Subject: Replacement fuse for voltage transformers, 5.5 kV

We build and maintain indoor medium voltage switchgear. Each voltage transformer needs a cartridge fuse in its primary, so that a failed transformer is cut off before it takes the busbar with it. We expect to use 30,000 a year.

The rating is 5.5 kV, 50 or 60 Hz, 5 A, with faults up to 50 kA, to IEC 60282-1 and BS 2692-1. The arc voltage must stay under 18 kV. The transformer's switch-on surge, worth up to 25 A²s, must not blow the fuse. On a long overload it should melt in 300 s at somewhere between 10 and 12 A. Back-up class is acceptable, but tell us the lowest current it breaks safely. Nothing may be blown out into the cubicle.

It must fit our existing spring clips, which stand at 112 mm centres. They need a plain cylindrical contact at each end, 25.4 ± 0.2 mm across and 30 ± 0.5 mm long, with 142 ± 1 mm overall. A fitter changes the fuse by hand, sideways, without tools and either way round, after the circuit is isolated and earthed.

The cubicle is closed and dry, and reaches 40 °C. At 5 A the fuse may give off 8 W at most, and its contacts may rise by 65 K. We want at least 12 mm of creepage per kV between the contacts. Please leave a panel of 35 by 20 mm for the rating text, readable between the clips.

This is a consumable, so price matters, but it protects people and plant. Think of a mid-priced product, not the cheapest one.

**Design reasoning**

**What the fault and the surge ask of the metal**

The supply's crest is 5.5 × √2 = 7.8 kV. To force a fault current to zero, the arc voltage has to pass that, yet stay under 18 kV. An arc in packed quartz sand gives roughly 100 to 127 V/mm. The total arc length must therefore lie between 7,800 / 100 = 78 mm and 18,000 / 127 = 142 mm.

Silver melts at about 80,000 A²s per mm⁴ of section squared. A surge of 25 A²s thus needs at least 0.0177 mm² at the thinnest place.

**One ribbon, thin only in places**

A plain silver wire of 0.02 mm² would pass the surge. A short arc at low current gives fewer volts per millimetre than a fault arc, so I want some 440 mm for it to burn along. A plain wire that long would melt all at once in a fault and reach at least 440 × 100 = 44 kV. Its resistance would be 0.35 ohm, or nearly 9 W when cold. It fails on both counts.

The element is therefore a fine silver ribbon, 1 by 0.05 mm, with 43 necks 0.4 mm wide and 2.6 mm long. The necks have 0.02 mm² and melt at 80,000 × 0.02² = 32 A²s. The full-width lands hold until 200 A²s. Only the necks strike arcs: 43 × 2.6 = 112 mm, for 11 to 14 kV. The resistance is about (112 / 0.02 + 328 / 0.05) × 1.6 × 10⁻⁵ = 0.2 ohm.

At 50 kA and 50 Hz the current climbs at 22 A/µs, so the necks melt after about 58 µs, at 1.3 kA.

Silver alone melts at 961 °C, which is far too hot for a long overload. A bought 0.76 mm tin ball is melted onto the middle neck. At 232 °C it melts and dissolves the silver under it.

**Holding 440 mm of ribbon in sand**

The ribbon has to be wound to fit. A round ceramic rod would be simple, but it would touch the ribbon all along and keep sand off one side. A star-shaped core with six ribs, each 1.4 mm wide, touches about 30% of each turn (6 × 1.4 of 28 mm). The necks lie in every second bay between ribs, with sand all round them.

The core is steatite, 128 mm long and 10 mm over the ribs. Notches at 8 mm pitch have their floors at 9 mm diameter, so the ribbon lies 0.45 mm below the tips, safe from fingers and from the bore, until the ribs slope down at the ends. Brass core caps, also 9 mm across, continue the notch floors and take the ribbon's welded ends.

**A barrel for heat, pressure and creepage**

A resin-bonded glass tube would be tougher to handle, but its resin can char and track after an arc. Glazed porcelain keeps insulating, so I choose that. The 14 mm bore leaves 2.45 mm of sand around the winding. The body is 25.4 mm across, and the thinnest wall behind the chamfered mouths, at the key groove, is 4 mm. There the hoop stress is about 2.4 times the inside pressure: 14 MPa at 6 MPa.

The glazed surface between the ferrule mouths measures about 83 mm, or 15 mm per kV. That is enough without sheds, so the outside stays plain.

**Two caps at each end instead of one**

A single cap cemented to the porcelain uses fewer pieces. But it must be locked against arc pressure, and a crimp would spoil the plain 30 mm contact. Its inside joint would also have to be made blind.

I split the job. A bare copper inner cap is bedded in epoxy, and its rim is rolled into a groove in the porcelain. Its 9 mm hole lets the connector's tabs out for welding and the sand in. A plain nickel-plated copper ferrule is then pressed over it and covers the rolled rim.

The inner cap is 24.28 mm outside and the ferrule 24.18 mm inside, each ± 0.03 mm. Every pair is 0.04 to 0.16 mm tight. The lap is about 21 mm long and backs the ferrule from 8.6 mm inside the clip's centre to 12.9 mm outside it.

**Getting the core to the right place**

Each core cap carries a U-shaped brass connector. Wings on its legs measure 13.4 mm over their corners and guide the core along the bore. They stop under the inner cap with 0.2 mm of play, so the core is located before any tab is folded. The two tabs have 2.4 mm² together and carry 2.1 A/mm². Apart from the welds and the tin, this is the highest density outside the silver, so nearly all the heat arises in the ribbon.

The inner cap's end has a dish 0.7 mm deep. It holds the 0.3 mm tabs and a 0.3 mm mica disc, with 0.1 mm to spare. The disc closes the filling hole and shields the ferrule from the arc.

**Making 30,000 a year**

- The barrel is extruded, turned green, fired with its glaze, and ground on seats, end faces and mouths. This asks for rounded grooves and chamfered ends.
- The core is extruded through a star die, notched and stepped green, fired and ground.
- Ferrules and caps are drawn from strip, which asks for one wall thickness and rounded corners. The last draw sizes the press fit.
- Connectors come from a progressive die. The ribbon is notched in a die and coiled.
- Mica discs and polyester labels are cut on steel-rule dies.
- The tin ball and the dried quartz sand are bought.

**Order of assembly**

1. Weld the connectors to the core caps and cement these on the core.
2. Wind and weld the ribbon, melt on the tin and measure the resistance.
3. Slide the core into the barrel until tabs stand out at both ends.
4. Fit the inner caps with epoxy, roll in their rims, fold and weld the tabs, and cure.
5. Lay in the first disc and press on its ferrule.
6. Stand the fuse up and vibrate in the sand.
7. Fit the second disc and ferrule, measure again and apply the label.

**Check against the brief**

- Contacts: met if the ferrule's wall keeps within 0.03 mm of 0.61 mm, a limit still to be set. They are 25.4 mm across as made, at most 24.31 + 2 × 0.64 = 25.59 mm over the lap once pressed on, against 25.6 mm allowed, and 30 mm long, with their middles 112 mm apart.
- Length: met, 142 mm. The ground barrel and the floors of caps and ferrules set it.
- Change by hand, either way round: met. Both ends are alike and nothing is fastened.
- Switch-on surge: to be tested. By calculation the silver necks hold 32 against 25 A²s, and may come out 11% thin before this is lost, but the tin on the middle neck melts at a much lower temperature. How hot the surge makes it must be worked out before release; if it melts, that neck has to be wider.
- Creepage: met, 15 mm per kV.
- Text panel: met, with a label of 39 by 23 mm.
- Breaking 50 kA to IEC 60282-1 and BS 2692-1, with nothing blown out: to be tested.
- Arc voltage: to be tested, estimated at 11 to 14 kV.
- Melting in 300 s: to be tested, estimated at 10.7 to 11.7 A.
- Loss: to be tested. It is 5² × 0.2 = 5 W cold and an estimated 6.6 W warm.
- Contact temperature: to be tested, with a rise estimated near 40 K.
- Lowest safe breaking current: to be tested, estimated near 15 A.
- Price: not costed.

There are weak spots. Between about 11 and 15 A the fuse can melt without clearing safely. Back-up class allows this, but the buyer has yet to say what else clears such currents. The ferrule is held by friction alone, estimated at 2.7 kN or more, which matches about 6 MPa on its floor; the breaking test must prove that. The arc pressure and the grip when hot are to be calculated first, and the ferrule needs a positive lock if the grip falls short. The fuse is not airtight, so it belongs in dry cubicles. A blown one shows nothing outside and has to be found with a meter.

design.py (build123d, millimetres) builds the pieces and their assembly, and ends with product, the parts list, where each made piece names the folder of its shop programs. Its other words: joins: how the copies of a body hold; flexible: thin and springy; order: each copy with the way it comes from, and how far; set: formed after fitting; in_place: wound, tied or threaded where it sits; yearly: how many are made in a year; spec: the ratings, loads, sizes and flows of such a product; tools: tool points with their payload; fills: oil, gas, sand, potting or vacuum in a vessel, not drawn; tolerances: datums, sizes and fits that matter, by piece.

FILE: design.py
"""Potential transformer cartridge fuse, 5.5 kV, 5 A, 50 kA: a notched silver ribbon on a star core, in quartz sand."""
from math import atan, cos, degrees, pi

from build123d import *


# Ferrules: contact faces for standard one-inch fuse clips; each is pressed home on its inner cap
LENGTH = 142
FERRULE_D, FERRULE_L, FERRULE_R = 25.4, 30, 2
FERRULE_T = 0.61  # stock gauge
TIGHT = 0.1  # on diameter
FIT_LIMITS = [-0.03, 0.03]  # of the ferrule's plated bore and of the inner cap's outside
BOND = 0.1  # between each cap and its ceramic seat, a side

# Inner caps back the ferrules under the clips; the dish takes the folded tabs and the disc, the hole admits the sand
CAP_L, CAP_T, CAP_R = 26, 0.46, 1.5
DISH_D, DISH_DEPTH, FILL_HOLE_D = 15.5, 0.7, 9
STEP_R = 0.7  # in the middle of the wall, at the dish and at the rolled rim
CAP_D, CAP_END = FERRULE_D - 2 * FERRULE_T + TIGHT, LENGTH / 2 - FERRULE_T

# Mica discs cover the filling holes and shield the ferrules from the arc
DISC_D, DISC_T = DISH_D, 0.3

# Barrel: a glazed body, then at each end a bevelled shoulder, a round groove, a key groove for the cap's rim and a ground seat
BODY_D, BODY_L = 25.4, 73.5
GROOVE_D, GROOVE_R = 22.8, 1.5
GROOVE_W = 5  # the groove ends under the ferrule
KEY_D, KEY_END, KEY_R = 22, 46.5, 0.5
BORE_D, BORE_CHAMFER, SEAT_CHAMFER = 14, 2, 1
SEAT_D, BARREL_L = CAP_D - 2 * (CAP_T + BOND), 2 * (CAP_END - CAP_T)
SEAT_START = KEY_END + (SEAT_D - KEY_D) / 2

# Star core: notches in the ribs hold the turns apart and below the tips; the caps lie flush with their floors
CORE_D, CORE_L, CORE_CHAMFER = 10, 128, 0.35
RIBS, RIB_W, RIB_ROOT_R, HUB_D = 6, 1.4, 0.5, 5.5
WINDING_D, NOTCH_W, RIB_RUN_OUT = 9, 1.5, 2.5
CORE_CAP_L, CORE_CAP_T, CORE_CAP_R, CORE_SEAT_L = 5, 0.38, 1.2, 4.7
CORE_SEAT_D = WINDING_D - 2 * (CORE_CAP_T + BOND)
CORE_CAP_END = CORE_L / 2 + BOND + CORE_CAP_T

# Connectors: a wing on each leg rides in the bore and stops under the dish; round-tipped tabs find the filling hole
STRIP_W, STRIP_T, STRIP_R, TAB_CORNER_R = 4, 0.3, 0.3, 1.8
OVER_LEGS, OVER_TABS = 7.6, 14.5
WING_W, WING_L, WING_R, WING_ROOT_R, END_PLAY = 11, 3, 1, 0.15, 0.2
PAD_W, PAD_L = 6, 5.4  # pad for the spot weld
PAD_CHAMFER = (PAD_W - STRIP_W) / 2
TAB_HEIGHT = CAP_END - DISH_DEPTH - CORE_CAP_END
WING_TOP = TAB_HEIGHT - CAP_T - END_PLAY

# Element: 440 of ribbon between the core caps gives 0.2 ohm. The necks, 0.02 mm2, melt at 32 A2s and the lands
# not before 200, so only 112 of its length strikes arcs, about 11 to 14 kV. A neck lies in every second bay.
RIBBON_W, RIBBON_T, PITCH = 1, 0.05, 8
NECKS, NECK_W, NECK_L = 43, 0.4, 2.6
SPAN, PLAIN_SPANS = 2 * 360 / RIBS, 2  # degrees from neck to neck; spans without a neck at each end
SPOT_D, SOLDER_PLAY = 0.76, 0.02  # tin that parts the middle neck in a long overload
SPANS, COIL_R = NECKS + 2 * PLAIN_SPANS, (WINDING_D + RIBBON_T) / 2
LEAD = atan(PITCH / (2 * pi * COIL_R))

# Label, centred on the barrel
LABEL_L, LABEL_W, LABEL_R, LABEL_TILT = 39, 23, 2.5, 30
LABEL_T = 0.1
LABEL_ARC = degrees(LABEL_W / ((BODY_D + LABEL_T) / 2))


def corner(sketch, x, y):
    """The vertex of a sketch at that place."""
    return sketch.vertices().sort_by_distance((x, y))[0]


def on_helix(angle):
    """The place that many degrees along the winding from its middle."""
    return Location((0, 0, PITCH * angle / 360), (0, 0, angle))


def band(width, thickness, angle):
    """A length of the winding's track, to each side of its middle."""
    with BuildPart() as track:
        with BuildLine():
            coil = Helix(PITCH, PITCH * angle / 360, (WINDING_D + thickness) / 2)
        with BuildSketch(Plane.XZ.shift_origin(coil @ 0)):
            Rectangle(thickness, width / cos(LEAD))
        sweep(path=coil, is_frenet=True)
    return on_helix(-angle / 2) * track.part


def make_barrel():
    body, groove, key, seat, bore = BODY_D / 2, GROOVE_D / 2, KEY_D / 2, SEAT_D / 2, BORE_D / 2
    shoulder, end = BODY_L / 2, BARREL_L / 2
    root, step = shoulder + body - groove, shoulder + GROOVE_W
    with BuildPart() as barrel:
        with BuildSketch(Plane.XZ) as wall:
            key_groove = [(groove, step), (key, step + groove - key), (key, KEY_END)]
            Polygon((bore, 0), (body, 0), (body, shoulder), (groove, root), *key_groove,
                    (seat, SEAT_START), (seat, end), (bore, end), align=None)
            fillet(corner(wall, groove, root), GROOVE_R)
            fillet([corner(wall, *point) for point in key_groove], KEY_R)
            chamfer(corner(wall, seat, end), SEAT_CHAMFER)
            chamfer(corner(wall, bore, end), BORE_CHAMFER)
            mirror(about=Plane.XZ)
        revolve(axis=Axis.Z)
    return barrel.part


def cup(diameter, length, wall, radius):
    """A drawn cup that stands on its floor."""
    with BuildPart() as shell:
        with BuildSketch():
            Circle(diameter / 2)
        extrude(amount=length)
        fillet(shell.edges().sort_by(Axis.Z)[0], radius)
        offset(amount=-wall, openings=shell.faces().sort_by(Axis.Z)[-1])
    return shell.part


def make_ferrule():
    return cup(FERRULE_D, FERRULE_L, FERRULE_T, FERRULE_R)


def make_core_cap():
    return cup(WINDING_D, CORE_CAP_L, CORE_CAP_T, CORE_CAP_R)


def make_inner_cap(length=CAP_L, pierced=True, rolled=True):
    half, dish = CAP_T / 2, DISH_D / 2
    wall, rim, flank = CAP_D / 2 - half, KEY_D / 2 + half, CAP_END - KEY_END + BOND
    mouth = [(wall, flank - (wall - rim)), (rim, flank), (rim, length)] if rolled else [(wall, length)]
    with BuildPart() as cap:
        with BuildSketch(Plane.XZ):
            with BuildLine() as middle:
                steps = [(dish, half + DISH_DEPTH), (dish + DISH_DEPTH, half)]
                Polyline((0, half + DISH_DEPTH), *steps, (wall, half), *mouth)
                fillet([corner(middle, *point) for point in steps + mouth[:-1]], STEP_R)
                fillet(corner(middle, wall, half), CAP_R - half)
            trace(line_width=CAP_T)
        revolve(axis=Axis.Z)
        if pierced:
            Hole(FILL_HOLE_D / 2)
    return cap.part


def make_core(stock=0):
    seat, end = CORE_SEAT_D / 2 + stock, CORE_L / 2 + stock
    shoulder, low = end - CORE_SEAT_L, WINDING_D / 2 + RIBBON_T
    turns = range(-(CORE_L // PITCH // 2), CORE_L // PITCH // 2 + 1)
    with BuildPart() as core:
        with BuildSketch() as star:
            Circle(HUB_D / 2)
            with PolarLocations(0, RIBS // 2, start_angle=180 / RIBS):
                SlotOverall(CORE_D, RIB_W)
            fillet(star.vertices().sort_by_distance((0, 0, 0))[:2 * RIBS], RIB_ROOT_R)
        extrude(amount=end, both=True)
        with BuildSketch(Plane.XZ):
            Polygon((seat, shoulder), (low, shoulder), (CORE_D - low, shoulder - 2 * RIB_RUN_OUT), (CORE_D, end),
                    (seat - CORE_CHAMFER, end), (seat, end - CORE_CHAMFER), align=None)
            mirror(about=Plane.XZ)
        revolve(axis=Axis.Z, mode=Mode.SUBTRACT)
        with Locations([on_helix(360 * n) for n in turns]):
            add(band(NOTCH_W, CORE_D - WINDING_D, 360), mode=Mode.SUBTRACT)
    return core.part


def make_connector():
    leg, tip, top = OVER_LEGS / 2, OVER_TABS / 2, TAB_HEIGHT + STRIP_T
    with BuildPart() as connector:
        with BuildSketch(Plane.YZ) as side:
            Polygon((0, 0), (leg, 0), (leg, TAB_HEIGHT), (tip, TAB_HEIGHT), (tip, top), (leg - STRIP_T, top),
                    (leg - STRIP_T, STRIP_T), (0, STRIP_T), align=None)
            for inside, outside in (((leg - STRIP_T, STRIP_T), (leg, 0)), ((leg, TAB_HEIGHT), (leg - STRIP_T, top))):
                fillet(corner(side, *inside), STRIP_R)
                fillet(corner(side, *outside), STRIP_R + STRIP_T)
            mirror(about=Plane.YZ)
        extrude(amount=STRIP_W / 2, both=True)
        corners = connector.edges().filter_by(Axis.Z).group_by(Axis.Y)
        fillet(corners[0] + corners[-1], TAB_CORNER_R)
        with BuildSketch() as pad:
            Rectangle(PAD_W, PAD_L)
            chamfer(pad.vertices(), PAD_CHAMFER)
        extrude(amount=STRIP_T)
        with BuildSketch(Plane.XZ.offset(-leg), Plane.XZ.offset(leg - STRIP_T)):
            with Locations((0, WING_TOP - WING_L / 2)):
                RectangleRounded(WING_W, WING_L, WING_R)
        extrude(amount=STRIP_T)
        roots = connector.edges(Select.LAST).filter_by(Axis.Y).group_by(lambda edge: abs(edge.center().X))[0]
        fillet(roots, WING_ROOT_R)
    return connector.part


def make_element():
    plain, deep = band(RIBBON_W, RIBBON_T, SPAN), RIBBON_W / 2
    with BuildPart() as necked:
        add(plain)
        with BuildSketch(Plane.YZ):
            with PolarLocations(NECK_W / 2, 2, start_angle=90 + degrees(LEAD)):
                Trapezoid(NECK_L + 2 * deep, deep, 45, rotation=90, align=(Align.CENTER, Align.MAX))
        extrude(amount=CORE_D, mode=Mode.SUBTRACT)
    places = [on_helix(SPAN * (n - SPANS // 2)) for n in range(SPANS)]
    with BuildPart() as element:
        with Locations(places[PLAIN_SPANS:-PLAIN_SPANS]):
            add(necked.part)
        with Locations(places[:PLAIN_SPANS] + places[-PLAIN_SPANS:]):
            add(plain)
    return element.part


def make_alloy_spot():
    """A solder ball, laid on the middle neck and melted down over it."""
    with BuildPart() as spot:
        Sphere(SPOT_D / 2)
        with BuildSketch(Plane((0, 0, 0), x_dir=(1, 0, 0), z_dir=(0, 2 * pi * COIL_R, PITCH))):
            with Locations((RIBBON_T / 2, 0)):
                Rectangle(SPOT_D, NECK_W + SOLDER_PLAY, align=(Align.MAX, Align.CENTER))
        extrude(amount=SPOT_D, both=True, mode=Mode.SUBTRACT)
    return spot.part


def make_end_disc():
    with BuildPart() as disc:
        with BuildSketch():
            Circle(DISC_D / 2)
        extrude(amount=DISC_T)
    return disc.part


def make_label():
    straight = LABEL_ARC * (1 - 2 * LABEL_R / LABEL_W)
    with BuildPart() as label:
        with BuildSketch(Plane.XZ.rotated((0, 0, -straight / 2))):
            Rectangle(BODY_D, LABEL_L, align=(Align.MIN, Align.CENTER))
        revolve(axis=Axis.Z, revolution_arc=straight)
        with BuildSketch(*(Plane.YZ.rotated((0, 0, side * straight / 2)) for side in (-1, 1))):
            SlotOverall(LABEL_L, 2 * LABEL_R, rotation=90)
        extrude(amount=BODY_D)
        with BuildSketch():
            Circle(BODY_D / 2 + LABEL_T)
            Circle(BODY_D / 2, mode=Mode.SUBTRACT)
        extrude(amount=LABEL_L, both=True, mode=Mode.INTERSECT)
    return label.part


MIDDLE = Location((0, 0, FERRULE_D / 2), (0, 90, 0))
SPOT = MIDDLE * Pos(COIL_R, 0, 0)


def both_ends(distance):
    """The left and the right place at that distance from the middle, each facing inward."""
    return [MIDDLE * Rot(turn, 0, 0) * Pos(0, 0, -distance) for turn in (0, 180)]


if __name__ == "__main__":
    assembly = Compound(children=[
        MIDDLE * make_barrel(),  # Barrel-1
        *[place * make_ferrule() for place in both_ends(LENGTH / 2)],  # Ferrule
        *[place * make_end_disc() for place in both_ends(CAP_END - DISH_DEPTH + STRIP_T + DISC_T)],  # End disc
        *[place * make_inner_cap() for place in both_ends(CAP_END)],  # Inner cap
        *[place * Rot(180, 0, 0) * make_connector() for place in both_ends(CORE_CAP_END)],  # Connector
        *[place * make_core_cap() for place in both_ends(CORE_CAP_END)],  # Core cap
        MIDDLE * make_core(),  # Core-1
        MIDDLE * make_element(),  # Element-1
        SPOT * make_alloy_spot(),  # Alloy spot-1
        MIDDLE * Rot(0, 0, -90 - LABEL_TILT) * make_label(),  # Label-1
    ])

OUTWARD = {1: [-1, 0, 0], 2: [1, 0, 0]}


def from_end(piece, end, travel):
    return {"put": [f"{piece}-{end}"], "from": OUTWARD[end], "travel": travel}


product = {
    "name": "Potential transformer cartridge fuse, 5.5 kV 5E",
    "yearly": 30000,
    "pieces": {
        "Barrel": {"folder": "barrel", "material": "porcelain", "finish": "#bdb6a2 glaze"},
        "Ferrule": {"folder": "ferrule", "material": "copper", "finish": "satin nickel"},
        "End disc": {"folder": "end_disc", "material": "mica sheet", "finish": "mica sheet"},
        "Inner cap": {"folder": "inner_cap", "material": "copper", "finish": "copper", "set": True},
        "Connector": {"folder": "connector", "material": "brass C260", "finish": "brass", "set": True},
        "Core cap": {"folder": "core_cap", "material": "brass C260", "finish": "brass"},
        "Core": {"folder": "core", "material": "ceramic steatite", "finish": "ceramic steatite"},
        "Element": {"folder": "element", "material": "fine silver", "finish": "fine silver", "flexible": True},
        "Alloy spot": {"bought": "tin solder ball 0.76", "material": "tin", "finish": "tin"},
        "Label": {"folder": "label", "material": "polyester film", "finish": "white plastic", "flexible": True},
    },
    "joins": [
        *[join for n in OUTWARD for join in (
            [f"Inner cap-{n}", f"Ferrule-{n}", "press"],  # a gas-tight lap, 21 long, that carries the current
            [f"Inner cap-{n}", "Barrel-1", "crimp"],  # its rim is rolled into the key groove
            [f"Inner cap-{n}", "Barrel-1", "glue"],  # heat-resistant epoxy beds and seals it
            [f"Connector-{n}", f"Inner cap-{n}", "weld"],  # spot welds, one electrode on the tab and one on the cap's wall
            [f"Connector-{n}", f"Core cap-{n}", "weld"],  # spot weld
            [f"Core cap-{n}", "Core-1", "glue"],  # heat-resistant ceramic cement
            ["Element-1", f"Core cap-{n}", "weld"],  # fine spot weld, both electrodes from outside
        )],
        ["Alloy spot-1", "Element-1", "solder"],  # melted onto the middle neck, between two ribs
        ["Label-1", "Barrel-1", "glue"],  # self-adhesive
    ],
    "order": [
        *[{"group": f"terminal-{n}", "steps": [{"put": [f"Core cap-{n}"]}, from_end("Connector", n, 10)]} for n in OUTWARD],
        {"group": "wound core", "steps": [
            {"put": ["Core-1"]},
            from_end("@terminal", 1, 10),
            from_end("@terminal", 2, 10),
            {"put": ["Element-1"], "in_place": "wound"},
            {"put": ["Alloy spot-1"], "from": SPOT.x_axis.direction, "travel": 5},
        ]},
        {"put": ["Barrel-1"]},
        {"put": ["@wound core"], "from": OUTWARD[2], "travel": 150},  # slides on its wings until tabs stand out at both ends
        from_end("Inner cap", 1, 35),
        from_end("Inner cap", 2, 35),  # the rims are rolled in and the tabs folded and welded, then the epoxy is cured
        from_end("End disc", 1, 10),
        from_end("Ferrule", 1, 35),  # then the sand is vibrated in at the other end
        from_end("End disc", 2, 10),
        from_end("Ferrule", 2, 35),
        {"put": ["Label-1"], "from": Vector(0, -1, 0).rotate(Axis.X, -LABEL_TILT), "travel": 20},
    ],
    "tolerances": {
        "Ferrule": {"features": [{"at": [FERRULE_D / 2 - FERRULE_T, 0, FERRULE_L / 2], "size": FIT_LIMITS}]},
        "Inner cap": {"features": [{"at": [CAP_D / 2, 0, CAP_L / 2], "size": FIT_LIMITS}]},
    },
    "fills": [{"in": "Barrel-1", "of": "quartz sand", "litres": 0.016}],  # the whole free bore; goes in before the second disc
    "spec": {
        "volts": 5500, "amps": 5, "hz": 50, "ka": 50, "watts_lost": 6.6, "cooling": "AN",  # loss when warm, in a cubicle at 40 C; 5 W cold
        "size": [LENGTH, FERRULE_D, FERRULE_D], "grams": 190,
        "mates": [[f"Ferrule-{n}", "BS 2692 ferrule 25.4 x 30"] for n in OUTWARD],  # for one-inch clips at 112 centres
        "swap": {"pull": [0, 0, 1], "grip": "Barrel-1", "live": False, "tools": False},
    },
}
